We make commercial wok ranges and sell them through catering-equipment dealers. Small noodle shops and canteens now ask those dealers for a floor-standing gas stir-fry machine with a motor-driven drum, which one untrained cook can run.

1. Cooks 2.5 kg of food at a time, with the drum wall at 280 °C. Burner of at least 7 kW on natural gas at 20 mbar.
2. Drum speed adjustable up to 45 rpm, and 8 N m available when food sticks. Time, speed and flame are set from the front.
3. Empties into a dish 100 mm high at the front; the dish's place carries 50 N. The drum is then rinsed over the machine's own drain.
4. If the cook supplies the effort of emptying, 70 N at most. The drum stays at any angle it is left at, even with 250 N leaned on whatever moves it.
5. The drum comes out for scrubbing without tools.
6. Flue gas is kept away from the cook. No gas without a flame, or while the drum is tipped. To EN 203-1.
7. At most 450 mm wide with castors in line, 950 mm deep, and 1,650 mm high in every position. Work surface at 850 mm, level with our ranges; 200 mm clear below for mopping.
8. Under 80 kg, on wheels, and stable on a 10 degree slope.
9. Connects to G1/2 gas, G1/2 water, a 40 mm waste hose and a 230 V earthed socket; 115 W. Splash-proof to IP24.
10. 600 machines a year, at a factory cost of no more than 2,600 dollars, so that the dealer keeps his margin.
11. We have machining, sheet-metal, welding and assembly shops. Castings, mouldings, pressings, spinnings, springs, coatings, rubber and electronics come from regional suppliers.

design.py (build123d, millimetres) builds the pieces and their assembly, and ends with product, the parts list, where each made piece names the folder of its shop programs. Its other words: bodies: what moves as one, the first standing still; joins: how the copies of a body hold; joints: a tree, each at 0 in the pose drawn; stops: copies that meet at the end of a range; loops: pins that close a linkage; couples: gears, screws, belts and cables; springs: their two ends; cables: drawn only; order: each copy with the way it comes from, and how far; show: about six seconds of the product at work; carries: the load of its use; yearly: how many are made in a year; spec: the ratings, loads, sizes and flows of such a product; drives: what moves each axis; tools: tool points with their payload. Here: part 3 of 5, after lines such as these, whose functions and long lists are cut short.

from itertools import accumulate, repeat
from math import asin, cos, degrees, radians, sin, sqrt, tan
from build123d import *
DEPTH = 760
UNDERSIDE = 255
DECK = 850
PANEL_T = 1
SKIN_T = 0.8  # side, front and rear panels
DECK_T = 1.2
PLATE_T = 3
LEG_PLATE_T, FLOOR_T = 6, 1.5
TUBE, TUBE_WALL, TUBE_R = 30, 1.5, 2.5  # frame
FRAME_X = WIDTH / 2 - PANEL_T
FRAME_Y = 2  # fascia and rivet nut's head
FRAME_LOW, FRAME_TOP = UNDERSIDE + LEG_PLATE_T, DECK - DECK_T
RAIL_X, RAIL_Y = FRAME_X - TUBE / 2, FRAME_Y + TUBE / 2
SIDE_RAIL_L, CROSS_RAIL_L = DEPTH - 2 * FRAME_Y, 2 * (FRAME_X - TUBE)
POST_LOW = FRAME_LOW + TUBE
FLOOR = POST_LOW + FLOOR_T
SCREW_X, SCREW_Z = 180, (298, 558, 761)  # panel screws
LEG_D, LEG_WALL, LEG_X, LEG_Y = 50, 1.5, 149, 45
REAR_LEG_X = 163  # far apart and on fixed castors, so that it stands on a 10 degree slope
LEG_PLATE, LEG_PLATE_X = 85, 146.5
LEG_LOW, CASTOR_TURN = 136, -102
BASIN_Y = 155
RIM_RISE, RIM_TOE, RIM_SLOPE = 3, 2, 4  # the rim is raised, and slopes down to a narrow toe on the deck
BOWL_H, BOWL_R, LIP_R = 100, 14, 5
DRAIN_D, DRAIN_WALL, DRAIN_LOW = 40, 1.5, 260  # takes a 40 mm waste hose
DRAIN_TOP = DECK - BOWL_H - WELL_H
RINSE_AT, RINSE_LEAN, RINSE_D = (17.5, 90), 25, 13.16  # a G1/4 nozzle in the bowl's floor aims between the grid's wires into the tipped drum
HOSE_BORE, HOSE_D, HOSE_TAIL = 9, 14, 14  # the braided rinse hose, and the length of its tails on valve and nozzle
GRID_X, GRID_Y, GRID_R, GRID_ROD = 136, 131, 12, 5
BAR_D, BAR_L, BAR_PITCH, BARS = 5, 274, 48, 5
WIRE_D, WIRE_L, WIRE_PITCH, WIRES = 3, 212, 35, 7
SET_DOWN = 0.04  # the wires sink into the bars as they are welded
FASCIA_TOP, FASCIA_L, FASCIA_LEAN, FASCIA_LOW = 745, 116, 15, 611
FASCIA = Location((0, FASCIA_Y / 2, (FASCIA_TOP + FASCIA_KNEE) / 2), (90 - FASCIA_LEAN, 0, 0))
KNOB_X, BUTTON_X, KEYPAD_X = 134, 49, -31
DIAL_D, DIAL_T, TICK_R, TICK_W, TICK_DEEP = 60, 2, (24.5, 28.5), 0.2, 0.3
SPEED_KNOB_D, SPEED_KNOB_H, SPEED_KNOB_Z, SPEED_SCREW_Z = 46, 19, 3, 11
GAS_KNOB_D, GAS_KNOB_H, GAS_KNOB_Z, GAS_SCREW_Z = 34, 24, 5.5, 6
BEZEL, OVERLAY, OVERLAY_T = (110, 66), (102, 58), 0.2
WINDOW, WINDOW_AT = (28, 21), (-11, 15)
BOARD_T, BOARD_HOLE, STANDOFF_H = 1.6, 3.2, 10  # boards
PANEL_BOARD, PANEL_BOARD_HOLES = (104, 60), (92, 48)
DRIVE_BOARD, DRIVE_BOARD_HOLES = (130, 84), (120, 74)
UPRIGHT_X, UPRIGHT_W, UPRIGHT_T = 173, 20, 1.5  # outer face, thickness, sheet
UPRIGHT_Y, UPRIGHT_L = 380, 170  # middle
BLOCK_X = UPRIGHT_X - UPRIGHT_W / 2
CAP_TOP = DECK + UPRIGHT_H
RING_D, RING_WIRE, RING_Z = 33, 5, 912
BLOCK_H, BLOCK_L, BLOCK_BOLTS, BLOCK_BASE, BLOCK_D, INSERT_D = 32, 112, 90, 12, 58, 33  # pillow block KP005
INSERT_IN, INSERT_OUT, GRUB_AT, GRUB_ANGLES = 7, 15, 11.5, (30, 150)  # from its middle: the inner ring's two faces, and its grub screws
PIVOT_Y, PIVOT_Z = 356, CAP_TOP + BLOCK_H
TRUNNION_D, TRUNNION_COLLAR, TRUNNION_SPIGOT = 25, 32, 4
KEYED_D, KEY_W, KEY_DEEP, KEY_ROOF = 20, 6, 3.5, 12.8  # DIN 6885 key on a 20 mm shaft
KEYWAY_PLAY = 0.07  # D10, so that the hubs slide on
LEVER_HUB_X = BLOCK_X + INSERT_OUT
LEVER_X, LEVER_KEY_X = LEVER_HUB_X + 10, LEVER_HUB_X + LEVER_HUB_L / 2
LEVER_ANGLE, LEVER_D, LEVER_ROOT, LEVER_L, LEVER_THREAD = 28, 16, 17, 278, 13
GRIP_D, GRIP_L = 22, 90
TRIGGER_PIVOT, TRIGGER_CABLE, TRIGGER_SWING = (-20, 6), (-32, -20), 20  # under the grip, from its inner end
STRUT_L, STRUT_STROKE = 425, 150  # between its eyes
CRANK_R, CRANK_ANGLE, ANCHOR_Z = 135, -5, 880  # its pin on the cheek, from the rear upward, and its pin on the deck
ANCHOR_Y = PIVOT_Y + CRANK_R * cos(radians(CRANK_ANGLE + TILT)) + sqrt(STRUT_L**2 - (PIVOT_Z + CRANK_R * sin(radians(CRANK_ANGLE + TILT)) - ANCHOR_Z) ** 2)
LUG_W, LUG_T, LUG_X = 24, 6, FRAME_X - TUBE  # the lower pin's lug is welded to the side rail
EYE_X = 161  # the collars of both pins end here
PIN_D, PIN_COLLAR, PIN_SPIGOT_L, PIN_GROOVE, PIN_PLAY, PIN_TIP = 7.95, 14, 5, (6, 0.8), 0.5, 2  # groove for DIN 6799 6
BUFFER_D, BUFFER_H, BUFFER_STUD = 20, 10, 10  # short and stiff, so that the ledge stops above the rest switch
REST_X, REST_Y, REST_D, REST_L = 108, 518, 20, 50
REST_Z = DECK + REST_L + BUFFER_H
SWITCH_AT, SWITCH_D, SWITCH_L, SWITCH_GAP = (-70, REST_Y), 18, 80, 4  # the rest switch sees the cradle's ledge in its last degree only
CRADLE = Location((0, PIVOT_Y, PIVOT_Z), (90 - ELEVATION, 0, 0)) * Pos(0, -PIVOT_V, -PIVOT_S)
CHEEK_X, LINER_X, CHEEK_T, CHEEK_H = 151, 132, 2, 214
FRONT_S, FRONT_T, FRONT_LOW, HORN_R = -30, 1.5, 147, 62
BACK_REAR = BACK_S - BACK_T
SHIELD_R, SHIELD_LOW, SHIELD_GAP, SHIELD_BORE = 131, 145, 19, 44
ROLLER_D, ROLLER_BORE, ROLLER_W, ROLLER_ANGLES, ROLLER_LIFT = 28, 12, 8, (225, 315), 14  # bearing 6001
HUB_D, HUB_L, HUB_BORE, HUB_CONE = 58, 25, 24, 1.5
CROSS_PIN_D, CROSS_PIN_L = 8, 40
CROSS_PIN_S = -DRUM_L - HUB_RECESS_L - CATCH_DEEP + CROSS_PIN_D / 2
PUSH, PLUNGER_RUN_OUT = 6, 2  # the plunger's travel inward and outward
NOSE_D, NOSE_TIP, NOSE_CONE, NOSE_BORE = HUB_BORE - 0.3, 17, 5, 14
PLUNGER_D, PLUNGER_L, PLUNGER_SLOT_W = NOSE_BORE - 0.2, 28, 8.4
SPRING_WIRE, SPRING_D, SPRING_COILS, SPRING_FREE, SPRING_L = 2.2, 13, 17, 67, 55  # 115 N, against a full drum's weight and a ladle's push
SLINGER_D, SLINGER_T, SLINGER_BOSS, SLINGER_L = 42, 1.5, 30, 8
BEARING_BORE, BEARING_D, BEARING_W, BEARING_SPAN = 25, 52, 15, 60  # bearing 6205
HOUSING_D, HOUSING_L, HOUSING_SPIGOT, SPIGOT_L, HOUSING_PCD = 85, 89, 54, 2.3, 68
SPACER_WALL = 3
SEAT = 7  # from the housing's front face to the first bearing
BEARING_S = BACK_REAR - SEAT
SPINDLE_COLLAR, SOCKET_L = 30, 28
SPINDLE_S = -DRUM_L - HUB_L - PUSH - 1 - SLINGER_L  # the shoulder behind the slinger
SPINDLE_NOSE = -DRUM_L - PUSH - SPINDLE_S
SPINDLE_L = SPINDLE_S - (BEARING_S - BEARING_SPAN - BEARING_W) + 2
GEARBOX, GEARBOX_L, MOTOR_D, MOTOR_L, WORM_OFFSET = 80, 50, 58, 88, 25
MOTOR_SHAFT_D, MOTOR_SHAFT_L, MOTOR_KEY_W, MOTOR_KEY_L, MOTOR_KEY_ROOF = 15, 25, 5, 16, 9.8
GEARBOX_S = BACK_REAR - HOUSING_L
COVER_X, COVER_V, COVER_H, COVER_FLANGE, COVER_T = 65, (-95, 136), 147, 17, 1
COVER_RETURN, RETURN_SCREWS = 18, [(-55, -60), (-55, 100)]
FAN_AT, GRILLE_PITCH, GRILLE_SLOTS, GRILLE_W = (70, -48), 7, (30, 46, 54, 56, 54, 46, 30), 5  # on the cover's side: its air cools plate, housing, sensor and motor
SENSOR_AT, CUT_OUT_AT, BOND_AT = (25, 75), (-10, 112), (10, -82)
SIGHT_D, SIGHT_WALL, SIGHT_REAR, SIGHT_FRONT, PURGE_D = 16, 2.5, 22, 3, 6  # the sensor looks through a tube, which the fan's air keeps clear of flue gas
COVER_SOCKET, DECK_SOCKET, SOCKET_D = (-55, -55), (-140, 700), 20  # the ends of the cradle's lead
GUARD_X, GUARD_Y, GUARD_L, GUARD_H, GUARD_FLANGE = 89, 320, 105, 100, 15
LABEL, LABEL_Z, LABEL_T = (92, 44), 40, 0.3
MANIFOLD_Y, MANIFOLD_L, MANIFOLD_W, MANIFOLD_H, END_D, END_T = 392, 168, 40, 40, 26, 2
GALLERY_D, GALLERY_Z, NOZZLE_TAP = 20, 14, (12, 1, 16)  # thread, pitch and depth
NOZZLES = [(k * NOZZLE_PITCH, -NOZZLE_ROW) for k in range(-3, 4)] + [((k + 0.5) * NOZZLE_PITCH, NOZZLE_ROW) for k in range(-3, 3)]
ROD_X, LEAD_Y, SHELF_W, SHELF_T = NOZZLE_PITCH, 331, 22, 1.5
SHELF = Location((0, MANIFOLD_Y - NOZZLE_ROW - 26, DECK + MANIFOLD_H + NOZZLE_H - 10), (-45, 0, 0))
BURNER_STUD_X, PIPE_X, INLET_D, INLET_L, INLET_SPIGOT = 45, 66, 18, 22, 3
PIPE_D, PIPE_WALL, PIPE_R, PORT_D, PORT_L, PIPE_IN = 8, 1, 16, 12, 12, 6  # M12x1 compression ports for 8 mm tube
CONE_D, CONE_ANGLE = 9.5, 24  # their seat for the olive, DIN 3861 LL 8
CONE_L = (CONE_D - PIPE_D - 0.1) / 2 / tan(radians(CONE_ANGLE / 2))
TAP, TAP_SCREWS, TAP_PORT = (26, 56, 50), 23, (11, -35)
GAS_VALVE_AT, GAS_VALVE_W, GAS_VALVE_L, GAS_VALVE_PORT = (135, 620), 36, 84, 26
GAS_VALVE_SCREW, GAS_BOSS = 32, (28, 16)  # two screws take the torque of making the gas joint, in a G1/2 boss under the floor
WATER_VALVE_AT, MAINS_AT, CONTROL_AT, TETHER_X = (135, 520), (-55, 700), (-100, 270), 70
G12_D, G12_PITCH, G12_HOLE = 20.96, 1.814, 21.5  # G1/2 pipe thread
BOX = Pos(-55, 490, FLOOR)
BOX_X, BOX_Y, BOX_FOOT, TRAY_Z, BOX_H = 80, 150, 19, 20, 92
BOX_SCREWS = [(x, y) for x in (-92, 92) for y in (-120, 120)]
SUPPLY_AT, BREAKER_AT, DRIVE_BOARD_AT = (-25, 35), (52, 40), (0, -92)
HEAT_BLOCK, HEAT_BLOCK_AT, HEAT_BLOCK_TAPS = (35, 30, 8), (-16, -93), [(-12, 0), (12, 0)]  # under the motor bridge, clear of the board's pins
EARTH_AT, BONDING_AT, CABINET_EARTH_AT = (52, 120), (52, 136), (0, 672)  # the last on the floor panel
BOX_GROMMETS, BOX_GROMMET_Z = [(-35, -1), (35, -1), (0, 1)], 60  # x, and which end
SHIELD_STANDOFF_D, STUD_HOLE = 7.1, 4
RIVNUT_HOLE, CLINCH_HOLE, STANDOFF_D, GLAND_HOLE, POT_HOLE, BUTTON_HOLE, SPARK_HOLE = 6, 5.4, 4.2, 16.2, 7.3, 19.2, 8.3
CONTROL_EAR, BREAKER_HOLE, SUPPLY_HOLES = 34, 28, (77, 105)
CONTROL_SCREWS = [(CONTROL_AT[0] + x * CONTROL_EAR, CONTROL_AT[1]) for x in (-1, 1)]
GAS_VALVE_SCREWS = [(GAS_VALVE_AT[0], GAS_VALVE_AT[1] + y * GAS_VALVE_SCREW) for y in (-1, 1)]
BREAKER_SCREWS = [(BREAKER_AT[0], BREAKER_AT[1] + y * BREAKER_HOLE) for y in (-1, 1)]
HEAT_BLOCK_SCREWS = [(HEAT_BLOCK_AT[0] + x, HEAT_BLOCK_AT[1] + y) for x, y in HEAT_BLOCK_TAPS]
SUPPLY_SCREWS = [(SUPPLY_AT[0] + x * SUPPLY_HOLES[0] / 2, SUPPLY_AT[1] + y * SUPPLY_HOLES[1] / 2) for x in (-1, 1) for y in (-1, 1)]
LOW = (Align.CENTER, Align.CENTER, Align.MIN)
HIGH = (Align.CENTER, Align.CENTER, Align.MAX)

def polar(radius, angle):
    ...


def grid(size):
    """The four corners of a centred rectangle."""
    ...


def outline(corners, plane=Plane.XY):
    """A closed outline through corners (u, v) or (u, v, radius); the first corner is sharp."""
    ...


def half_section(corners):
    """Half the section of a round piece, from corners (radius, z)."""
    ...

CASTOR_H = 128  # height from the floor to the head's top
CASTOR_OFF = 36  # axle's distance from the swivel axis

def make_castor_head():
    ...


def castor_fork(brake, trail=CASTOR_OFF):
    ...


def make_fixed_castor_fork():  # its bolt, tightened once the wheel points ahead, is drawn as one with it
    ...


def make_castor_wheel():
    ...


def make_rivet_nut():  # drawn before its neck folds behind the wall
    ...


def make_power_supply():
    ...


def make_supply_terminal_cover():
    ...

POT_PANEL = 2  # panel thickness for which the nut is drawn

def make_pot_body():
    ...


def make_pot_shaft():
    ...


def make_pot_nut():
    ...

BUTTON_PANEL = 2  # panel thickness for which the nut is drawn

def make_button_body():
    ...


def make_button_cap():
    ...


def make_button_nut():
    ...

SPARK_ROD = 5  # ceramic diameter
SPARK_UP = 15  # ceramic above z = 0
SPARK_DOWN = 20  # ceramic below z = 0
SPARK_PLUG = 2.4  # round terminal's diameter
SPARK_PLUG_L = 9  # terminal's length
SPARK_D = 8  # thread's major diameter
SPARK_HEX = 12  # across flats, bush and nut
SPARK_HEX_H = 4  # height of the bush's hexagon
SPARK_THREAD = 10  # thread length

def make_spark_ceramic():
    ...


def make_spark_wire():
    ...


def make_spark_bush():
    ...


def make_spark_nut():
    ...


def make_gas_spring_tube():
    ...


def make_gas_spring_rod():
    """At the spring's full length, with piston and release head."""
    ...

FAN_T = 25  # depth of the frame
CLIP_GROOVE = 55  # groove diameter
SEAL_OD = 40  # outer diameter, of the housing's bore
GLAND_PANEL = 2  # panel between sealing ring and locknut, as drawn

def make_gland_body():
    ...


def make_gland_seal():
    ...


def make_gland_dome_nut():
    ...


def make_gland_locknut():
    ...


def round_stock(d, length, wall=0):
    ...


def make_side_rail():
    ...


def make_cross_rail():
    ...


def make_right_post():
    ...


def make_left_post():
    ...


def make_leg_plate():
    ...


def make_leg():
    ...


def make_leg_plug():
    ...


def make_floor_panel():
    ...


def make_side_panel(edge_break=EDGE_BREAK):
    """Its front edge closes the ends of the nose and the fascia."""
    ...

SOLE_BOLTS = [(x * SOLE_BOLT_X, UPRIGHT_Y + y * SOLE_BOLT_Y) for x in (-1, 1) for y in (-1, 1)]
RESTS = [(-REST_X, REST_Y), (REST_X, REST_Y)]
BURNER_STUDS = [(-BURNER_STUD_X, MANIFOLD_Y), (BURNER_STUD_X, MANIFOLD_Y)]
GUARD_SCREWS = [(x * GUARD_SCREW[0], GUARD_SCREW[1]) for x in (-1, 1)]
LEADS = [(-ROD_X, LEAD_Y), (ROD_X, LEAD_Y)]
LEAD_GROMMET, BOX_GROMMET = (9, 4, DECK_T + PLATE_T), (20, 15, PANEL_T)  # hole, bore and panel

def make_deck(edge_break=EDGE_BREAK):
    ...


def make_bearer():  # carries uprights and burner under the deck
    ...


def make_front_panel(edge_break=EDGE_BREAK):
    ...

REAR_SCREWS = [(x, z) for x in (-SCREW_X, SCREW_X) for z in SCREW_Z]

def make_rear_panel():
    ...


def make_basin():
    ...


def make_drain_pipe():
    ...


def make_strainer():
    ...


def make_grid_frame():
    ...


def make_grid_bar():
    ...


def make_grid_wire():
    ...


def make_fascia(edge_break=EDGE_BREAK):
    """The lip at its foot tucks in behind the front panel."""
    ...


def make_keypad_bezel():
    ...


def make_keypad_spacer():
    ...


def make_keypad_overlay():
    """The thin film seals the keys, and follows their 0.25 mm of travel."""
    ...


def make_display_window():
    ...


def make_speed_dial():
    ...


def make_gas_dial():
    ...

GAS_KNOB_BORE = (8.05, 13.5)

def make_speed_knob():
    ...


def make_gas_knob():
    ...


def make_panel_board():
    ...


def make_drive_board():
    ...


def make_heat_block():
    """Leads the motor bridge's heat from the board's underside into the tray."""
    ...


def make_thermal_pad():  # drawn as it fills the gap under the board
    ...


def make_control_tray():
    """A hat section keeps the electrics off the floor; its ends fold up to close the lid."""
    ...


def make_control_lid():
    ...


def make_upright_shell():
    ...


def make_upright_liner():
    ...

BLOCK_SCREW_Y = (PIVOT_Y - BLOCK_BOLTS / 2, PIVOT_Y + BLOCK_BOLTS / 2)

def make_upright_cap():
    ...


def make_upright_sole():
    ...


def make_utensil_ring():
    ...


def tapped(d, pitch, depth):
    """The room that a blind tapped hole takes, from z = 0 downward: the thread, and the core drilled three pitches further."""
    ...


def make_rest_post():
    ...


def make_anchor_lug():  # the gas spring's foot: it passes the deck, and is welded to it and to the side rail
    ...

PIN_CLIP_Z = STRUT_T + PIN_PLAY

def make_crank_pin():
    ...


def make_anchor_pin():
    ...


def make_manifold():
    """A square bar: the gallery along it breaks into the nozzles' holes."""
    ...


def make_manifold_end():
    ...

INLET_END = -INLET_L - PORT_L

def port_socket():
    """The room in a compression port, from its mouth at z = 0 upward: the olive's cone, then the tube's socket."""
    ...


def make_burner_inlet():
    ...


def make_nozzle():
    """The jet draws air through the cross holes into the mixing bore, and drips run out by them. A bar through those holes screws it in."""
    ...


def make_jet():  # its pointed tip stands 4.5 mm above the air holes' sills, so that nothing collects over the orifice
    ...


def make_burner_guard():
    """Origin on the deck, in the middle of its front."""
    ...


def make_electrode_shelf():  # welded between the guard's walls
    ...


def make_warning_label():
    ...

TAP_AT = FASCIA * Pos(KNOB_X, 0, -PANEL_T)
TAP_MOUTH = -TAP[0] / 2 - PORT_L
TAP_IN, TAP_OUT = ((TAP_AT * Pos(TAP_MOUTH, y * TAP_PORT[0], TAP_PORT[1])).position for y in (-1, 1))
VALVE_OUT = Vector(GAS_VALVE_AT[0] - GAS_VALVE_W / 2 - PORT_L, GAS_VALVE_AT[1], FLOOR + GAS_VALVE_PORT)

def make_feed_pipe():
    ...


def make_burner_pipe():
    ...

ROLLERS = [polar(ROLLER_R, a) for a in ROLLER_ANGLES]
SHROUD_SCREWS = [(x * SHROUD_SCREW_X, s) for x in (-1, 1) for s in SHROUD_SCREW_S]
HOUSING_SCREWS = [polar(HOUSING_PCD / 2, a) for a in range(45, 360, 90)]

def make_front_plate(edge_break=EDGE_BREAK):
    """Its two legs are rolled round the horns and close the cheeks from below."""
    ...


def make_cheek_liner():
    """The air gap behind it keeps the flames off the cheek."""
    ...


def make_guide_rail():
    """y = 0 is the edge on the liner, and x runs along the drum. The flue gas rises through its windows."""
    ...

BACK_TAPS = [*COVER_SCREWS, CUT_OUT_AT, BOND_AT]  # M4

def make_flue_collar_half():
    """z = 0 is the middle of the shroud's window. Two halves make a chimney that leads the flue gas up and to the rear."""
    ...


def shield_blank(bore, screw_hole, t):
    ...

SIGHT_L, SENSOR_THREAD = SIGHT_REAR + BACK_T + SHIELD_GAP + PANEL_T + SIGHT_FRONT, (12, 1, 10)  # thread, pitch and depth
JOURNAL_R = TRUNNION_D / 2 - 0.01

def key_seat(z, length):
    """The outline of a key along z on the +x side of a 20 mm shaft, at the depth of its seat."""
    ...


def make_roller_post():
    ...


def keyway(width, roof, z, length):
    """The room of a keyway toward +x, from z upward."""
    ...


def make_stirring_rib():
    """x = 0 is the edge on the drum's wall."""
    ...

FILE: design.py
def make_plunger_spring():
    return round_stock(SPRING_D, SPRING_L, SPRING_WIRE)


SLINGER = [(SLINGER_BOSS / 2, 0), (SLINGER_BOSS / 2, SLINGER_L - SLINGER_T), (SLINGER_D / 2, SLINGER_L - SLINGER_T), (SLINGER_D / 2, SLINGER_L)]


def make_slinger():  # throws drips off in front of the heat shield
    with BuildPart() as slinger:
        revolve(half_section([(0, 0), *SLINGER, (0, SLINGER_L)]), Axis.Z)
        Hole(HUB_BORE / 2)
    return slinger.part


# The spindle's z = 0 is the shoulder behind the slinger, which is pressed on; its bearing seats are 25 k6.
SEAT_R, SLINGER_SEAT_R = BEARING_BORE / 2 + 0.005, HUB_BORE / 2 + 0.025
COLLAR_FROM = BEARING_S - BEARING_W - SPINDLE_S
COLLAR_TO = BEARING_S - BEARING_SPAN - SPINDLE_S
SPINDLE_END = [(NOSE_TIP / 2, SPINDLE_NOSE), (NOSE_D / 2, SPINDLE_NOSE - NOSE_CONE), (NOSE_D / 2, SLINGER_L + 1), (SLINGER_SEAT_R, SLINGER_L), (SLINGER_SEAT_R, 0)]
SPINDLE_FRONT = [(SEAT_R - 0.2, 0), (SEAT_R, -0.5), (SEAT_R, COLLAR_FROM), (SPINDLE_COLLAR / 2, COLLAR_FROM)]
SPINDLE_REAR = [(SEAT_R - 0.6, -SPINDLE_L), (SEAT_R, 1.5 - SPINDLE_L), (SEAT_R, COLLAR_TO), (SPINDLE_COLLAR / 2, COLLAR_TO)]
NOSE_BORE_L, CROSS_PIN_Z, MOTOR_KEYWAY_L = PLUNGER_L + SPRING_L - PUSH, CROSS_PIN_S - SPINDLE_S, 21


def make_spindle():
    with BuildPart() as spindle:
        revolve(half_section([(0, SPINDLE_NOSE), *SPINDLE_END, *SPINDLE_FRONT, *SPINDLE_REAR[::-1], (0, -SPINDLE_L)]), Axis.Z)
        with Locations((0, 0, SPINDLE_NOSE)):
            Hole(NOSE_BORE / 2, NOSE_BORE_L)
        with Locations(Location((0, 0, CROSS_PIN_Z), (0, 90, 0))):
            Hole(CROSS_PIN_D / 2)  # H12, for the spring pin
        with Locations((0, 0, -SPINDLE_L)):
            Cylinder(MOTOR_SHAFT_D / 2, SOCKET_L, align=LOW, mode=Mode.SUBTRACT)
        add(keyway(MOTOR_KEY_W + KEYWAY_PLAY, MOTOR_KEY_ROOF, -SPINDLE_L, MOTOR_KEYWAY_L), mode=Mode.SUBTRACT)
    return spindle.part


SPACER_D, SPACER_L = BEARING_D - 0.2, BEARING_SPAN - BEARING_W


def make_bearing_spacer():
    return round_stock(SPACER_D, SPACER_L, SPACER_WALL - 0.1)


# The housing's z = 0 is the face on the back plate; its bore is 52 H7.
HOUSING_NOSE = [(HOUSING_SPIGOT / 2 - 0.5, SPIGOT_L), (HOUSING_SPIGOT / 2, SPIGOT_L - 0.5), (HOUSING_SPIGOT / 2, 0), (HOUSING_D / 2, 0)]
HOUSING_BORE = [(BEARING_D / 2 + 0.8, -HOUSING_L), (BEARING_D / 2, 0.8 - HOUSING_L), (BEARING_D / 2, -SEAT), (SEAL_OD / 2, -SEAT), (SEAL_OD / 2, SPIGOT_L)]
CLIP_Z, CLIP_GROOVE_W = -SEAT - BEARING_SPAN - BEARING_W - 0.1, 2.15
HOUSING_TAPS = ((8, 1.25, 17), (6, 1, 14))  # front and rear: thread, pitch and depth


def make_bearing_housing():
    with BuildPart() as housing:
        revolve(half_section([*HOUSING_NOSE, (HOUSING_D / 2, -HOUSING_L), *HOUSING_BORE]), Axis.Z)
        with Locations((0, 0, CLIP_Z)):
            Cylinder(CLIP_GROOVE / 2, CLIP_GROOVE_W, align=HIGH, mode=Mode.SUBTRACT)
        with Locations(*HOUSING_SCREWS):
            add(tapped(*HOUSING_TAPS[0]), mode=Mode.SUBTRACT)
            add(Location((0, 0, -HOUSING_L), (180, 0, 0)) * tapped(*HOUSING_TAPS[1]), mode=Mode.SUBTRACT)
    return housing.part


# ======== Standard parts and bought units, to their outer sizes ========
LOCK_NUTS = {4: (7, 4.2), 6: (10, 6), 8: (13, 8)}  # DIN 980: across flats and height
BUTTON_HEADS = {3: (5.6, 2.4, 2), 4: (7.6, 2.2, 2.5), 5: (9.5, 2.75, 3), 8: (14, 4.4, 5)}  # diameter, height and key
CAP_HEADS = {6: (10, 5), 8: (13, 6)}  # diameter and key


def hexagon(flats, z=0):
    with BuildSketch(Plane.XY.offset(z)) as sketch:
        RegularPolygon(flats / 2, 6, major_radius=False)
    return sketch.sketch


def button_screw(d, length):
    head, height, key = BUTTON_HEADS[d]
    with BuildPart() as screw:
        revolve(half_section([(0, -length), (d / 2, -length), (d / 2, 0), (head / 2, 0), (head / 2, 0.2 * height), (0.42 * head, 0.62 * height), (0.26 * head, height), (0, height)]), Axis.Z)
        extrude(hexagon(key, height), -0.6 * height, mode=Mode.SUBTRACT)
    return screw.part


def cap_screw(d, length):
    head, key = CAP_HEADS[d]
    with BuildPart() as screw:
        Cylinder(head / 2, d, align=LOW)
        Cylinder(d / 2, length, align=HIGH)
        extrude(hexagon(key, d), -d / 2, mode=Mode.SUBTRACT)
    return screw.part


def make_pan_screw():
    with BuildPart() as screw:
        revolve(half_section([(0, -5), (2, -5), (2, 0), (4, 0), (4, 1.4), (2.45, 3.1), (0, 3.1)]), Axis.Z)
        with Locations((0, 0, 3.1)):
            with PolarLocations(0, 2, angular_range=180):
                Box(4.4, 0.9, 2, align=HIGH, mode=Mode.SUBTRACT)  # cross recess
    return screw.part


def make_hexagon_bolt():
    with BuildPart() as bolt:
        extrude(hexagon(13), 5.3)
        Cylinder(4, 16, align=HIGH)
    return bolt.part


def set_screw(d, length):
    with BuildPart() as screw:
        Cylinder(d / 2, length, align=HIGH)
        chamfer(screw.edges().sort_by(Axis.Z)[0], 0.5)
        extrude(hexagon(d / 2), -d / 2, mode=Mode.SUBTRACT)
    return screw.part


def hex_nut(d, flats, height):
    with BuildPart() as nut:
        extrude(hexagon(flats), height)
        Hole(d / 2)
    return nut.part


def stepped(*steps, bore=0):
    """A round part from steps (diameter, z from, z to)."""
    with BuildPart() as part:
        for d, start, end in steps:
            with Locations((0, 0, (start + end) / 2)):
                Cylinder(d / 2, abs(end - start))
        if bore:
            Hole(bore / 2)
    return part.part


def grommet(hole, bore, panel, lip=1.75):
    flange = hole + 2 * lip
    return stepped((flange, 0, 2), (hole, -panel, 0), (flange, -panel - 2, -panel), bore=bore)


def parallel_key(length):
    with BuildPart() as key:
        extrude(key_seat(0, length), KEY_W)
    return key.part

def make_pillow_block_housing():
    with BuildPart() as block:
        with BuildSketch():
            Circle(BLOCK_D / 2)
            with Locations((0, -BLOCK_H)):
                Rectangle(BLOCK_L, BLOCK_BASE, align=(Align.CENTER, Align.MIN))
                Trapezoid(BLOCK_D + 12, BLOCK_H, 79, align=(Align.CENTER, Align.MIN))
            Circle(INSERT_D / 2 + 0.05, mode=Mode.SUBTRACT)
        extrude(amount=UPRIGHT_W / 2 - 1.5, both=True)
        with Locations((0, -BLOCK_H)):
            Box(BLOCK_L, BLOCK_BASE, UPRIGHT_W, align=(Align.CENTER, Align.MIN, Align.CENTER))
        with Locations(*[Location((x * BLOCK_BOLTS / 2, 0, 0), (90, 0, 0)) for x in (-1, 1)]):
            Hole(4.5)
    return block.part


def make_gearmotor_case():
    with BuildPart() as case:
        with BuildSketch():
            RectangleRounded(GEARBOX, GEARBOX, 8)
        extrude(amount=-GEARBOX_L)
        Cylinder(BEARING_D / 2 - 0.05, 3, align=LOW)
        with Locations(Location((WORM_OFFSET, GEARBOX / 2, -GEARBOX_L / 2), (-90, 0, 0))):
            add(stepped((30, -4, 4), (MOTOR_D, 4, 4 + MOTOR_L)))
        with Locations(*HOUSING_SCREWS):
            Hole(3.3)
        with Locations((0, 0, 3)):
            Hole(MOTOR_SHAFT_D / 2 + 0.05, 20)
        add(stepped((44.2, -35.1, -14.9)), mode=Mode.SUBTRACT)  # room of the worm wheel
    return case.part


SOCKET_Z = SPINDLE_S - SPINDLE_L - GEARBOX_S  # the spindle's end, seen from the gearbox's face


def make_gearmotor_shaft():
    with BuildPart() as shaft:
        add(stepped((44, -35, -15), (MOTOR_SHAFT_D - 0.03, -15, SOCKET_Z + MOTOR_SHAFT_L)))
        add(keyway(MOTOR_KEY_W - 0.03, MOTOR_KEY_ROOF - 0.3, SOCKET_Z + 2, MOTOR_KEY_L))
    return shaft.part


TAP_SPINDLE, TAP_FLAT = 8, 6.5
TAP_OUT_L = PANEL_T + GAS_KNOB_Z + GAS_KNOB_BORE[1]


def make_gas_tap_body():
    with BuildPart() as tap:
        with BuildSketch():
            RectangleRounded(TAP[0], TAP[1], 5)
        extrude(amount=-TAP[2])
        with Locations(*[Location((TAP_MOUTH, y * TAP_PORT[0], TAP_PORT[1]), (0, 90, 0)) for y in (-1, 1)]):
            Cylinder(PORT_D / 2, PORT_L, align=LOW)
            add(port_socket(), mode=Mode.SUBTRACT)
            Cylinder(PIPE_D / 2 - PIPE_WALL, PORT_L + 4, align=LOW, mode=Mode.SUBTRACT)
        with Locations((0, -TAP_SCREWS), (0, TAP_SCREWS)):
            Hole(2, 8)
        Hole(TAP_SPINDLE / 2 + 0.05, 20)
    return tap.part


def make_gas_tap_spindle():
    with BuildPart() as spindle:
        add(stepped((TAP_SPINDLE, -20, TAP_OUT_L)))
        with Locations((0, TAP_SPINDLE / 2 - TAP_FLAT, TAP_OUT_L)):
            Box(10, 5, 12, align=(Align.CENTER, Align.MAX, Align.MAX), mode=Mode.SUBTRACT)
    return spindle.part


def make_gas_valve():
    with BuildPart() as valve:
        Box(GAS_VALVE_W, GAS_VALVE_L, 42, align=LOW)
        add(stepped((GAS_BOSS[0], -GAS_BOSS[1], 0), bore=G12_D))
        with Locations((0, -GAS_VALVE_L / 4, 42), (0, GAS_VALVE_L / 4, 42)):
            Cylinder(17, 46, align=LOW)  # coils
        with Locations((0, -GAS_VALVE_SCREW), (0, GAS_VALVE_SCREW)):
            Cylinder(2.5, 12, align=LOW, mode=Mode.SUBTRACT)
        Cylinder(6, 6, align=LOW, mode=Mode.SUBTRACT)
        with Locations(Location((-GAS_VALVE_W / 2 - PORT_L, 0, GAS_VALVE_PORT), (0, 90, 0))):
            Cylinder(PORT_D / 2, PORT_L, align=LOW)
            add(port_socket(), mode=Mode.SUBTRACT)
            Cylinder(PIPE_D / 2 - PIPE_WALL, PORT_L + 8, align=LOW, mode=Mode.SUBTRACT)
    return valve.part


NUT_ON, NUT_L = 9, 15


def make_compression_nut():
    """z = 0 is the port's mouth."""
    with BuildPart() as nut:  # the olive is drawn as one with the nut
        extrude(hexagon(14, -NUT_ON), NUT_L)
        Cylinder(PORT_D / 2, NUT_ON, align=HIGH, mode=Mode.SUBTRACT)
        Cone(PIPE_D / 2 + 0.05, CONE_D / 2, CONE_L, align=HIGH)
        Hole(PIPE_D / 2)
    return nut.part


WATER_VALVE_H, WATER_WAY = 42, 6


def make_water_valve():
    with BuildPart() as valve:
        extrude(hexagon(27), WATER_VALVE_H)
        add(stepped((G12_D, -28, 0), (HOSE_BORE, WATER_VALVE_H, WATER_VALVE_H + HOSE_TAIL)))
        Hole(WATER_WAY / 2)
        with Locations((0, -12, 22)):
            Box(30, 36, 30, align=(Align.CENTER, Align.MAX, Align.CENTER))  # coil
    return valve.part


RINSE_TAIL = 30


def make_rinse_nozzle():
    with BuildPart() as nozzle:
        extrude(hexagon(19), 8)
        add(stepped((RINSE_D, HOSE_TAIL - RINSE_TAIL, 0), (HOSE_BORE, -RINSE_TAIL, HOSE_TAIL - RINSE_TAIL)))
        with Locations(Location((0, 0, 5), (-RINSE_LEAN, 0, 0))):
            Cylinder(5, 22, align=LOW)
            Cylinder(1, 22, align=LOW, mode=Mode.SUBTRACT)
        with Locations((0, 0, 6)):
            Hole(WATER_WAY / 2, RINSE_TAIL + 6)
    return nozzle.part


BAND_W, BAND_T, BAND_EAR = 7, 0.6, (3, 5)  # the ear's height and width


def make_hose_clamp():
    """z = 0 is the tail's tip."""
    with BuildPart() as clamp:  # the hose's end is drawn as one with its clamp
        Cylinder(HOSE_D / 2, HOSE_TAIL, align=HIGH)
        with Locations((0, 0, -HOSE_TAIL / 2)):
            Cylinder(HOSE_D / 2 + BAND_T, BAND_W)
            Box(HOSE_D / 2 + BAND_T + BAND_EAR[0], BAND_EAR[1], BAND_W, align=(Align.MIN, Align.CENTER, Align.CENTER))
        Hole(HOSE_BORE / 2)
    return clamp.part


CONTROL = (2 * CONTROL_EAR - 16, 60, 35)


def make_burner_control():
    with BuildPart() as control:
        Box(*CONTROL, align=LOW)
        Box(2 * CONTROL_EAR + 12, 14, 2, align=LOW)
        with Locations((-CONTROL_EAR, 0), (CONTROL_EAR, 0)):
            Hole(2.3)
    return control.part


TRIGGER_W, TRIGGER_SLIT, TRIGGER_SCREW = 6, 1, (-16, -10)


def make_trigger_clamp():
    """z runs along the lever from the grip's inner end, and -y is the lever's underside."""
    (y, z), length = TRIGGER_PIVOT, -TRIGGER_CABLE[1]
    with BuildPart() as clamp:
        Cylinder(LEVER_D / 2 + 4, length, align=HIGH)
        Box(2 * TRIGGER_W, 6 - TRIGGER_CABLE[0], length, align=(Align.CENTER, Align.MAX, Align.MAX))
        Hole(LEVER_D / 2)
        Box(TRIGGER_SLIT, 6 - TRIGGER_CABLE[0], length, align=(Align.CENTER, Align.MAX, Align.MAX), mode=Mode.SUBTRACT)
        with Locations(Location((0, *TRIGGER_SCREW), (0, 90, 0))):
            Hole(2)
            Cylinder(2.25, TRIGGER_W, align=LOW, mode=Mode.SUBTRACT)
        with Locations((0, y, 0)):
            Box(2 * TRIGGER_W, 14, 2 * z, align=LOW)
            Box(TRIGGER_W + 0.4, 14, 2 * z, align=LOW, mode=Mode.SUBTRACT)
        with Locations(Location((0, y, z), (0, 90, 0))):
            Cylinder(2, 2 * TRIGGER_W)
    return clamp.part


def make_trigger_blade():
    y, z = TRIGGER_PIVOT
    with BuildPart() as blade:
        with BuildSketch(Plane.YZ):
            add(outline([(y, z - 4), (y + 4, z + 2), (y - 12, z + 24, 20), (y - 18, z + 74, 2), (y - 24, z + 74, 2), (y - 19, z + 20, 25)]))
            with Locations(TRIGGER_PIVOT):
                Circle(5)
                Circle(2.05, mode=Mode.SUBTRACT)
        extrude(amount=TRIGGER_W / 2, both=True)
    return blade.part


SOCKET_FLANGE, SOCKET_BARREL, SOCKET_REAR, PLUG_L = 4, (23, 14), 14, 58  # M23 connector


def make_cable_socket():
    return stepped((28, 0, SOCKET_FLANGE), (SOCKET_BARREL[0], SOCKET_FLANGE, SOCKET_FLANGE + SOCKET_BARREL[1]), (SOCKET_D, -SOCKET_REAR, 0))


def make_cable_plug():
    """z = 0 is the socket's flange."""
    with BuildPart() as plug:
        add(stepped((28, 1, 22), (24, 22, 44), (17, 44, PLUG_L)))
        Cylinder(SOCKET_BARREL[0] / 2, SOCKET_BARREL[1], align=LOW, mode=Mode.SUBTRACT)
    return plug.part


BREAKER = (36, 80, 68)


def make_breaker():
    with BuildPart() as breaker:
        Box(BREAKER[0], BREAKER[1], 48, align=LOW)
        Box(BREAKER[0], 45, BREAKER[2], align=LOW)
        Box(28, 8, BREAKER[2] + 12, align=LOW)  # toggle
        with Locations((0, -BREAKER_HOLE), (0, BREAKER_HOLE)):
            Cylinder(1.5, 7, align=LOW, mode=Mode.SUBTRACT)
    return breaker.part


LUG_THICK, LOCK_WASHER = 0.8, (4.1, 7.6, 0.9)  # ring terminal; the washer's bore, outside and thickness


def make_ring_terminal():
    with BuildPart() as terminal:
        Cylinder(4.5, LUG_THICK, align=LOW)
        Box(12, 4, LUG_THICK, align=(Align.MIN, Align.CENTER, Align.MIN))
        with Locations((7, 0, 0)):
            Box(9, 5, 5, align=(Align.MIN, Align.CENTER, Align.MIN))
        Hole(2.15)
    return terminal.part


def make_thermal_cut_out():
    with BuildPart() as cut_out:
        Box(16, 16, 14, align=LOW)
        Cylinder(2, 4, align=HIGH)
    return cut_out.part


def make_cross_pin():
    with BuildPart() as pin:
        Cylinder(CROSS_PIN_D / 2, CROSS_PIN_L, align=LOW)
        chamfer(pin.edges().filter_by(GeomType.CIRCLE), 0.8)
        Hole(CROSS_PIN_D / 2 - 1.4)  # its coils are drawn as one wall
    return pin.part


def make_mains_plug():
    with BuildPart() as plug:
        add(stepped((36, 0, 22), (24, -22, 0), (13, -40, -22)))
        with Locations((-9.5, 0, 22), (9.5, 0, 22)):
            Cylinder(2.4, 19, align=LOW)
    return plug.part


def make_clinch_nut():
    return stepped((7.9, 0, 2), (CLINCH_HOLE, -0.9, 0), bore=4)


def make_standoff():
    return stepped((STANDOFF_D, 0, STANDOFF_H), bore=3)


def make_shield_standoff():
    return stepped((SHIELD_STANDOFF_D, 0, SHIELD_GAP + PANEL_T), bore=4)


def make_heat_blanket():  # four layers of 5 mm, drawn as squeezed; the last one is cut out round the screws
    with BuildPart() as blanket:
        add(shield_blank(SHIELD_BORE - 10, SHIELD_STANDOFF_D + 1, SHIELD_GAP))
        Cylinder(HOUSING_D / 2, 5, align=LOW, mode=Mode.SUBTRACT)
        with Locations(*BACK_TAPS):
            Cylinder(5, 5, align=LOW, mode=Mode.SUBTRACT)
    return blanket.part


E_CLIP_D, E_CLIP_T, E_CLIP_MOUTH = 12, 0.7, 5.3


def make_pin_clip():
    with BuildPart() as clip:
        with BuildSketch():
            Circle(E_CLIP_D / 2)
            Circle(PIN_GROOVE[0] / 2, mode=Mode.SUBTRACT)
            Rectangle(E_CLIP_D, E_CLIP_MOUTH, align=(Align.MIN, Align.CENTER), mode=Mode.SUBTRACT)
        extrude(amount=E_CLIP_T)
    return clip.part


def weld_stud(d, length):
    return stepped((d + 1.5, 0, 1), (d, 1, length))


def make_shroud_screw():
    return stepped((12, 4, 8), (8, 0, 4), (4, -5, 0))


GRUBS = [Location((0, 0, GRUB_AT), (0, 0, a)) * Rot(0, 90, 0) for a in GRUB_ANGLES]  # on the ring's axis, z outward


def make_pillow_block_inner_ring():
    with BuildPart() as ring:
        add(stepped((INSERT_D, -INSERT_IN, INSERT_OUT), bore=TRUNNION_D))
        with Locations(*GRUBS):
            Cylinder(2.5, INSERT_D, align=LOW, mode=Mode.SUBTRACT)
    return ring.part


def bearing_rings(bore, parting, d, width):
    """Inner and outer ring, which meet on the diameter parting."""
    return stepped((parting, 0, width), bore=bore), stepped((d, 0, width), bore=parting + 0.2)


SMALL_WASHER, ROLLER_WASHER = (3.2, 7, 0.5), (5.3, 15, 1.2)  # bore, outside and thickness


def washer(bore, d, t):
    return stepped((d, 0, t), bore=bore)


def make_buffer_plate():
    return stepped((BUFFER_D, 0, 2), (6, -BUFFER_STUD, 0))


def make_buffer_pad():
    return stepped((BUFFER_D, 2, BUFFER_H))


def make_flame_rod():
    return stepped((2, SPARK_UP, 32), (SPARK_ROD, -SPARK_DOWN, SPARK_UP), (SPARK_HEX, 0, SPARK_HEX_H), (SPARK_D, -SPARK_THREAD, 0), (SPARK_PLUG, -SPARK_DOWN - SPARK_PLUG_L, -SPARK_DOWN))


SENSOR_L = 22


def make_drum_sensor():
    return stepped((SENSOR_THREAD[0], 0, 6), (14, -SENSOR_L, 0))


def make_fan_screw():
    return stepped((7.5, 0, 2), (4.8, -8, 0))


# ======== Places ========
def facing(at, way, x_way=None):
    """A place at a point, with the piece's z along way."""
    return Location(Plane(origin=at, x_dir=x_way, z_dir=way) if x_way else Plane(origin=at, z_dir=way))


UP, DOWN, LEFT, RIGHT, FRONT, REAR = (0, 0, 1), (0, 0, -1), (-1, 0, 0), (1, 0, 0), (0, -1, 0), (0, 1, 0)
FLIP = Rot(180, 0, 0)
LEGS = [(side * x, y) for x, y in ((LEG_X, LEG_Y), (REAR_LEG_X, DEPTH - LEG_Y)) for side in (-1, 1)]
SWIVELS = [Location((x, y, CASTOR_H), (0, 0, CASTOR_TURN)) for x, y in LEGS[:2]]
FIXED_CASTORS = [Location((x, y, CASTOR_H), (0, 0, 90)) for x, y in LEGS[2:]]
RAIL_Z = (FRAME_LOW + TUBE / 2, FRAME_TOP - TUBE / 2)
FRONT_SCREWS = [(x, z) for z in SCREW_Z for x in (-SCREW_X, SCREW_X)]
UPRIGHTS = [Location((0, UPRIGHT_Y, DECK), (0, 0, a)) for a in (180, 0)]
BLOCKS = [facing((x, PIVOT_Y, PIVOT_Z), RIGHT, REAR) for x in (-BLOCK_X, BLOCK_X)]
BEARER_LOW = FRAME_TOP - PLATE_T
GRID_Z, BOWL_LOW = DECK + PANEL_T + RIM_RISE, DECK - BOWL_H
KEYPAD = FASCIA * Pos(KEYPAD_X, 0, 0)
SPEED, GAS, RUN = (FASCIA * Pos(x, 0, 0) for x in (-KNOB_X, KNOB_X, BUTTON_X))
POT = SPEED * Pos(0, 0, -PANEL_T)
TRAY = BOX * Pos(0, 0, TRAY_Z)
SUPPLY = TRAY * Location(SUPPLY_AT, 90)
BURNER = Pos(0, MANIFOLD_Y, DECK)
ELECTRODE, FLAME_PROBE = (SHELF * Location((x, 0, 0), (0, 0, -90)) for x in (-ROD_X, ROD_X))
LEVER_HUB_AT = facing((LEVER_HUB_X, PIVOT_Y, PIVOT_Z), RIGHT, UP)
LEVER_WAY = (0, -cos(radians(LEVER_ANGLE)), sin(radians(LEVER_ANGLE)))
LEVER = facing((LEVER_X, PIVOT_Y, PIVOT_Z), LEVER_WAY, RIGHT)
TRIGGER = LEVER * Pos(0, 0, LEVER_L - GRIP_L)
CRANK_WAY = (0, *polar(1, CRANK_ANGLE))
CRANK_PIN, ANCHOR_PIN = Vector(EYE_X, PIVOT_Y, PIVOT_Z) + Vector(CRANK_WAY) * CRANK_R, Vector(EYE_X, ANCHOR_Y, ANCHOR_Z)
STRUT_FITTED = (CRANK_PIN - ANCHOR_PIN).length
PINS = [facing(at, RIGHT, tuple(CRANK_PIN - ANCHOR_PIN)) for at in (CRANK_PIN, ANCHOR_PIN)]
EYES = [pin * Pos(0, 0, PIN_CLIP_Z / 2) for pin in PINS]
STRUT_TUBE_AT, STRUT_ROD_AT = EYES[0] * Rot(0, 0, 180), EYES[1] * Pos(STRUT_L, 0, 0) * Rot(0, 0, 180)
BUFFERS = [Pos(*at, DECK + REST_L) for at in RESTS]
INSERTS = [facing((x * BLOCK_X, PIVOT_Y, PIVOT_Z), (x, 0, 0), (0, x, 0)) for x in (-1, 1)]
BACK = CRADLE * Pos(0, 0, BACK_REAR)
SPINDLE, GEARMOTOR = CRADLE * Pos(0, 0, SPINDLE_S), CRADLE * Pos(0, 0, GEARBOX_S)
BEARINGS = [CRADLE * Pos(0, 0, BEARING_S - BEARING_W - s) for s in (0, BEARING_SPAN)]
ROLLER_POSTS = [CRADLE * Pos(*at, FRONT_S) for at in ROLLERS]
MAINS_GLAND = Pos(*MAINS_AT, POST_LOW) * FLIP
SOCKETS = [Pos(*DECK_SOCKET, DECK), BACK * facing((-COVER_X, *COVER_SOCKET), LEFT)]
FAN = BACK * facing((COVER_T + FAN_T - COVER_X, *FAN_AT), LEFT, REAR)
SIGHT = BACK * Pos(*SENSOR_AT, -SIGHT_REAR)
BOND = BACK * Pos(*BOND_AT) * FLIP * Rot(0, 0, -90)
EARTHS = [TRAY * Location(EARTH_AT, 180), TRAY * Location(BONDING_AT, 180), Location((*CABINET_EARTH_AT, FLOOR), (0, 0, 180))]
PORTS = [facing(TAP_IN, LEFT, REAR), facing(VALVE_OUT, LEFT, REAR), facing(TAP_OUT, LEFT, REAR), facing((PIPE_X, MANIFOLD_Y, DECK + INLET_END), DOWN)]
HOSE_ENDS = [facing((*WATER_VALVE_AT, FLOOR + WATER_VALVE_H + HOSE_TAIL), UP, LEFT), facing((*RINSE_AT, BOWL_LOW + PANEL_T - RINSE_TAIL), DOWN, FRONT)]
PLUG_AT = (MAINS_AT[0], DEPTH - 70, 18)

if __name__ == "__main__":
    side_rail, cross_rail, right_post, left_post = make_side_rail(), make_cross_rail(), make_right_post(), make_left_post()
    leg_plate, leg, leg_plug, side_panel = make_leg_plate(), make_leg(), make_leg_plug(), make_side_panel()
    castor_head, castor_wheel, fixed_fork = make_castor_head(), make_castor_wheel(), make_fixed_castor_fork()
    rivet_nut, panel_screw, short_screw, tap_screw = make_rivet_nut(), button_screw(4, 12), button_screw(4, 6), button_screw(4, 8)
    clinch_nut, standoff, shield_standoff, pan_screw = make_clinch_nut(), make_standoff(), make_shield_standoff(), make_pan_screw()
    pin_clip, grub_screw, valve_screw, fan_screw = make_pin_clip(), set_screw(5, 5), button_screw(5, 10), make_fan_screw()
    small_screw, supply_screw, hexagon_bolt = button_screw(3, 6), button_screw(3, 3), make_hexagon_bolt()
    supply_washer, lock_washer = washer(*SMALL_WASHER), washer(*LOCK_WASHER)
    nut = {d: hex_nut(d, *size) for d, size in LOCK_NUTS.items()}
    small_stud, burner_stud = round_stock(STUD_HOLE, 12), weld_stud(6, 16)
    grid_bar, grid_wire = make_grid_bar(), make_grid_wire()
    shell, liner, sole, cap, rest_post = make_upright_shell(), make_upright_liner(), make_upright_sole(), make_upright_cap(), make_rest_post()
    block, block_ring, block_screw = make_pillow_block_housing(), make_pillow_block_inner_ring(), cap_screw(8, 25)
    buffer_plate, buffer_pad = make_buffer_plate(), make_buffer_pad()
    manifold_end, nozzle, jet, compression_nut = make_manifold_end(), make_nozzle(), make_jet(), make_compression_nut()
    switch_nut, ring_terminal, spark_nut = hex_nut(SWITCH_D, 24, 4), make_ring_terminal(), make_spark_nut()
    lead_grommet, box_grommet = grommet(*LEAD_GROMMET), grommet(*BOX_GROMMET)
    cable_socket, socket_nut, cable_plug, guide_rail = make_cable_socket(), hex_nut(SOCKET_D, 24, 4), make_cable_plug(), make_guide_rail()
    cheek_liner, rib, roller_post, thumb_screw = make_cheek_liner(), make_stirring_rib(), make_roller_post(), make_shroud_screw()
    flue_collar_half, hose_clamp = make_flue_collar_half(), make_hose_clamp()
    roller_inner, roller_outer = bearing_rings(ROLLER_BORE, 17, ROLLER_D, ROLLER_W)
    roller_washer, roller_screw = washer(*ROLLER_WASHER), button_screw(5, 10)
    bearing_inner, bearing_outer = bearing_rings(BEARING_BORE, 33.6, BEARING_D, BEARING_W)
    housing_screw, gearbox_screw = button_screw(8, 16), cap_screw(6, 60)

    assembly = Compound(children=[
        *[facing((x, FRAME_Y, z), REAR, RIGHT) * side_rail for z in RAIL_Z for x in (-RAIL_X, RAIL_X)],  # Side rail
        *[facing((-CROSS_RAIL_L / 2, y, z), RIGHT, REAR) * cross_rail for z in RAIL_Z for y in (RAIL_Y, DEPTH - RAIL_Y)],  # Cross rail
        Pos(RAIL_X, RAIL_Y, POST_LOW) * right_post,  # Right post-1
        Location((-RAIL_X, DEPTH - RAIL_Y, POST_LOW), (0, 0, 180)) * right_post,  # Right post-2
        Pos(-RAIL_X, RAIL_Y, POST_LOW) * left_post,  # Left post-1
        Location((RAIL_X, DEPTH - RAIL_Y, POST_LOW), (0, 0, 180)) * left_post,  # Left post-2
        *[Pos(x, y, UNDERSIDE) * leg_plate for y in (LEG_Y, DEPTH - LEG_Y) for x in (-LEG_PLATE_X, LEG_PLATE_X)],  # Leg plate
        *[Pos(x, y, LEG_LOW) * leg for x, y in LEGS],  # Leg
        *[Pos(x, y, CASTOR_H) * leg_plug for x, y in LEGS],  # Leg plug
        SWIVELS[0] * castor_head,  # Braked castor head-1
        SWIVELS[0] * castor_fork(True),  # Braked castor fork-1
        SWIVELS[0] * castor_wheel,  # Braked castor wheel-1
        SWIVELS[1] * castor_head,  # Castor head-1
        SWIVELS[1] * castor_fork(False),  # Castor fork-1
        SWIVELS[1] * castor_wheel,  # Castor wheel-1
        *[place * fixed_fork for place in FIXED_CASTORS],  # Fixed castor fork
        *[place * Pos(-CASTOR_OFF, 0, 0) * castor_wheel for place in FIXED_CASTORS],  # Fixed castor wheel
        Pos(TETHER_X, DEPTH - FRAME_Y - TUBE, FRAME_LOW - RING_WIRE / 2) * make_utensil_ring(),  # Tether ring-1
        Pos(0, 0, POST_LOW) * make_floor_panel(),  # Floor panel-1
        *[Pos(x, 0, 0) * side_panel for x in (-FRAME_X - SKIN_T, FRAME_X)],  # Side panel
        Pos() * make_bearer(),  # Bearer-1
        Pos() * make_deck(),  # Deck-1
        Pos(0, BASIN_Y, DECK) * make_basin(),  # Basin-1
        Pos(0, BASIN_Y, DRAIN_LOW) * make_drain_pipe(),  # Drain pipe-1
        Pos(0, BASIN_Y, DRAIN_TOP + PANEL_T) * make_strainer(),  # Strainer-1
        Pos(*RINSE_AT, BOWL_LOW + PANEL_T) * make_rinse_nozzle(),  # Rinse nozzle-1
        Pos(*RINSE_AT, BOWL_LOW) * FLIP * hex_nut(RINSE_D, 19, 5),  # Rinse nozzle nut-1
        Pos(0, BASIN_Y, GRID_Z + GRID_ROD / 2) * make_grid_frame(),  # Grid frame-1
        *[facing((-BAR_L / 2, BASIN_Y + (k - BARS // 2) * BAR_PITCH, GRID_Z - BAR_D / 2), RIGHT) * grid_bar for k in range(BARS)],  # Grid bar
        *[facing(((k - WIRES // 2) * WIRE_PITCH, BASIN_Y - WIRE_L / 2, GRID_Z + WIRE_D / 2 - SET_DOWN), REAR) * grid_wire for k in range(WIRES)],  # Grid wire
        *[facing((x, FRAME_Y, z), FRONT) * rivet_nut for x, z in FRONT_SCREWS],  # Rivet nut
        *[facing((x, DEPTH - FRAME_Y, z), REAR) * rivet_nut for x, z in REAR_SCREWS],  # Rivet nut
        facing((0, PANEL_T, 0), FRONT, RIGHT) * make_front_panel(),  # Front panel-1
        facing((0, DEPTH - PANEL_T, 0), REAR, LEFT) * make_rear_panel(),  # Rear panel-1
        *[facing((x, PANEL_T - SKIN_T if z < FASCIA_LOW else 0, z), FRONT) * panel_screw for x, z in FRONT_SCREWS],  # Panel screw
        *[facing((x, DEPTH - PANEL_T + SKIN_T, z), REAR) * panel_screw for x, z in REAR_SCREWS],  # Panel screw
        Pos() * make_fascia(),  # Fascia-1
        KEYPAD * make_keypad_bezel(),  # Keypad bezel-1
        KEYPAD * make_keypad_spacer(),  # Keypad spacer-1
        KEYPAD * Pos(0, 0, OVERLAY_T) * make_keypad_overlay(),  # Keypad overlay-1
        KEYPAD * Pos(*WINDOW_AT, -PANEL_T) * make_display_window(),  # Display window-1
        *[KEYPAD * Pos(*at) * FLIP * standoff for at in grid(PANEL_BOARD_HOLES)],  # Standoff
        KEYPAD * Pos(0, 0, -STANDOFF_H - BOARD_T) * make_panel_board(),  # Panel board-1
        *[KEYPAD * Pos(*at, -STANDOFF_H - BOARD_T) * FLIP * small_screw for at in grid(PANEL_BOARD_HOLES)],  # Small screw
        SPEED * make_speed_dial(),  # Speed dial-1
        POT * make_pot_body(),  # Potentiometer body-1
        POT * make_pot_shaft(),  # Potentiometer shaft-1
        SPEED * Pos(0, 0, DIAL_T - POT_PANEL) * make_pot_nut(),  # Potentiometer nut-1
        SPEED * Pos(0, 0, SPEED_KNOB_Z) * make_speed_knob(),  # Speed knob-1
        SPEED * facing((0, 21.5, SPEED_KNOB_Z + SPEED_SCREW_Z), REAR) * set_screw(4, 20),  # Speed knob screw-1
        RUN * make_button_body(),  # Run button body-1
        RUN * make_button_cap(),  # Run button cap-1
        RUN * Pos(0, 0, BUTTON_PANEL - PANEL_T) * make_button_nut(),  # Run button nut-1
        GAS * make_gas_dial(),  # Gas dial-1
        TAP_AT * make_gas_tap_body(),  # Gas tap body-1
        TAP_AT * make_gas_tap_spindle(),  # Gas tap spindle-1
        *[GAS * Pos(0, y, DIAL_T) * tap_screw for y in (-TAP_SCREWS, TAP_SCREWS)],  # Tap screw
        GAS * Pos(0, 0, GAS_KNOB_Z) * make_gas_knob(),  # Gas knob-1
        GAS * facing((0, -14.5, GAS_KNOB_Z + GAS_SCREW_Z), FRONT) * set_screw(4, 12),  # Gas knob screw-1
        Pos(*GAS_VALVE_AT, FLOOR) * make_gas_valve(),  # Gas valve-1
        Pos(*WATER_VALVE_AT, FLOOR) * make_water_valve(),  # Water valve-1
        *[Pos(*at, POST_LOW) * FLIP * valve_screw for at in GAS_VALVE_SCREWS],  # Valve screw
        Pos(*WATER_VALVE_AT, POST_LOW) * FLIP * Rot(0, 0, 30) * hex_nut(G12_D, 27, 6),  # Valve locknut-1
        *[place * hose_clamp for place in HOSE_ENDS],  # Hose clamp
        Pos() * make_feed_pipe(),  # Feed pipe-1
        Pos() * make_burner_pipe(),  # Burner pipe-1
        *[port * compression_nut for port in PORTS],  # Compression nut
        Pos(*CONTROL_AT, FLOOR) * make_burner_control(),  # Burner control-1

        *[BOX * Pos(*at, -FLOOR_T) * FLIP * clinch_nut for at in BOX_SCREWS],  # Clinch nut
        *[Pos(*at, POST_LOW) * FLIP * clinch_nut for at in CONTROL_SCREWS],  # Clinch nut
        *[Pos(*at, BEARER_LOW) * FLIP * clinch_nut for at in GUARD_SCREWS],  # Clinch nut
        *[CRADLE * facing((x, -CHEEK_T, s), FRONT) * clinch_nut for x, s in SHROUD_SCREWS],  # Clinch nut
        *[BACK * Pos(*at, 2 * COVER_T - COVER_H) * clinch_nut for at in RETURN_SCREWS],  # Clinch nut
        *[BOX * Pos(*at, 2 * PANEL_T) * short_screw for at in BOX_SCREWS],  # Box screw
        *[Pos(*at, FLOOR + 2) * short_screw for at in CONTROL_SCREWS],  # Control screw
        BOX * make_control_tray(),  # Control tray-1
        BOX * make_control_lid(),  # Control lid-1
        *[BOX * facing((x, end * BOX_Y, BOX_GROMMET_Z), (0, end, 0)) * box_grommet for x, end in BOX_GROMMETS],  # Box grommet
        SUPPLY * make_power_supply(),  # Power supply-1
        SUPPLY * make_supply_terminal_cover(),  # Supply terminal cover-1
        *[TRAY * Pos(*at, -PANEL_T) * FLIP * supply_washer for at in SUPPLY_SCREWS],  # Supply washer
        *[TRAY * Pos(*at, -PANEL_T - SMALL_WASHER[2]) * FLIP * supply_screw for at in SUPPLY_SCREWS],  # Supply screw
        TRAY * Pos(*BREAKER_AT) * make_breaker(),  # Breaker-1
        *[TRAY * Pos(*DRIVE_BOARD_AT) * Pos(*at, -PANEL_T) * standoff for at in grid(DRIVE_BOARD_HOLES)],  # Standoff
        TRAY * Pos(*HEAT_BLOCK_AT) * make_heat_block(),  # Heat block-1
        TRAY * Pos(*HEAT_BLOCK_AT, HEAT_BLOCK[2]) * make_thermal_pad(),  # Thermal pad-1
        TRAY * Pos(*DRIVE_BOARD_AT, STANDOFF_H - PANEL_T) * make_drive_board(),  # Drive board-1
        *[TRAY * Pos(*DRIVE_BOARD_AT) * Pos(*at, STANDOFF_H - PANEL_T + BOARD_T) * small_screw for at in grid(DRIVE_BOARD_HOLES)],  # Small screw
        *[TRAY * Pos(*at, -PANEL_T) * FLIP * small_screw for at in BREAKER_SCREWS + HEAT_BLOCK_SCREWS],  # Small screw
        *[place * Pos(0, 0, -t) * small_stud for place, t in zip(EARTHS, (PANEL_T, PANEL_T, FLOOR_T))],  # Earth stud
        *[place * ring_terminal for place in (*EARTHS, BOND)],  # Earth terminal
        *[place * Pos(0, 0, LUG_THICK) * lock_washer for place in (*EARTHS, BOND)],  # Earth washer
        *[place * Pos(0, 0, LUG_THICK + LOCK_WASHER[2]) * nut[4] for place in EARTHS],  # Earth nut
        MAINS_GLAND * make_gland_body(),  # Gland body-1
        MAINS_GLAND * make_gland_seal(),  # Gland seal-1
        MAINS_GLAND * make_gland_dome_nut(),  # Gland dome nut-1
        MAINS_GLAND * Pos(0, 0, GLAND_PANEL - FLOOR_T) * make_gland_locknut(),  # Gland locknut-1
        *[place * cable_socket for place in SOCKETS],  # Cable socket
        *[place * Pos(0, 0, -t) * FLIP * socket_nut for place, t in zip(SOCKETS, (DECK_T, COVER_T))],  # Socket nut
        *[place * Pos(0, 0, SOCKET_FLANGE) * cable_plug for place in SOCKETS],  # Cable plug
        facing(PLUG_AT, REAR, RIGHT) * make_mains_plug(),  # Mains plug-1
        *[place * shell for place in UPRIGHTS],  # Upright shell
        *[place * liner for place in UPRIGHTS],  # Upright liner
        *[place * sole for place in UPRIGHTS],  # Upright sole
        *[Pos(x, UPRIGHT_Y, CAP_TOP) * cap for x in (-BLOCK_X, BLOCK_X)],  # Upright cap
        facing((-BLOCK_X, UPRIGHT_Y - UPRIGHT_L / 2 - RING_WIRE / 2, RING_Z), FRONT) * make_utensil_ring(),  # Utensil ring-1
        Pos(*SWITCH_AT, REST_Z - SWITCH_GAP) * stepped((SWITCH_D, -SWITCH_L, 0)),  # Rest switch-1
        *[place * switch_nut for place in (Pos(*SWITCH_AT, DECK), Pos(*SWITCH_AT, BEARER_LOW) * FLIP)],  # Rest switch nut
        *[Pos(*at, DECK) * rest_post for at in RESTS],  # Rest post
        *[Pos(*at, BEARER_LOW) * FLIP * hexagon_bolt for at in SOLE_BOLTS + RESTS],  # Deck bolt
        *[place * buffer_plate for place in BUFFERS],  # Buffer plate
        *[place * buffer_pad for place in BUFFERS],  # Buffer pad
        *[place * block for place in BLOCKS],  # Pillow block housing
        *[place * block_ring for place in INSERTS],  # Pillow block inner ring
        *[place * grub * Pos(0, 0, JOURNAL_R + 5) * grub_screw for place in INSERTS for grub in GRUBS],  # Grub screw
        *[Pos(x, y, CAP_TOP + BLOCK_BASE) * block_screw for x in (-BLOCK_X, BLOCK_X) for y in BLOCK_SCREW_Y],  # Block screw
        facing((LUG_X, ANCHOR_Y, ANCHOR_Z), RIGHT, REAR) * make_anchor_lug(),  # Anchor lug-1
        PINS[0] * make_crank_pin(),  # Crank pin-1
        PINS[1] * make_anchor_pin(),  # Anchor pin-1
        *[place * Location((0, 0, PIN_CLIP_Z + 0.05), (0, 0, 90)) * pin_clip for place in PINS],  # Pin clip
        STRUT_TUBE_AT * make_gas_spring_tube(),  # Gas spring tube-1
        STRUT_ROD_AT * make_gas_spring_rod(),  # Gas spring rod-1
        BURNER * make_manifold(),  # Manifold-1
        *[BURNER * facing((x * MANIFOLD_L / 2, 0, GALLERY_Z), (x, 0, 0), REAR) * manifold_end for x in (-1, 1)],  # Manifold end
        BURNER * Pos(PIPE_X, 0, 0) * make_burner_inlet(),  # Burner inlet-1
        *[BURNER * Pos(*at, MANIFOLD_H) * nozzle for at in NOZZLES],  # Nozzle
        *[BURNER * Pos(*at, MANIFOLD_H) * jet for at in NOZZLES],  # Jet
        *[Pos(*at, DECK) * FLIP * burner_stud for at in BURNER_STUDS],  # Burner stud
        *[Pos(*at, BEARER_LOW) * FLIP * nut[6] for at in BURNER_STUDS],  # Burner nut
        *[Pos(*at, DECK) * lead_grommet for at in LEADS],  # Deck grommet
        Pos(0, GUARD_Y, DECK) * make_burner_guard(),  # Burner guard-1
        SHELF * make_electrode_shelf(),  # Electrode shelf-1
        facing((0, GUARD_Y, DECK + LABEL_Z), FRONT, RIGHT) * make_warning_label(),  # Warning label-1
        *[Pos(*at, DECK + DECK_T) * tap_screw for at in GUARD_SCREWS],  # Guard screw
        ELECTRODE * make_spark_ceramic(),  # Electrode ceramic-1
        ELECTRODE * make_spark_wire(),  # Electrode wire-1
        ELECTRODE * make_spark_bush(),  # Electrode bush-1
        ELECTRODE * spark_nut,  # Electrode nut-1
        FLAME_PROBE * make_flame_rod(),  # Flame rod-1
        FLAME_PROBE * spark_nut,  # Flame rod nut-1
        CRADLE * make_front_plate(),  # Front plate-1
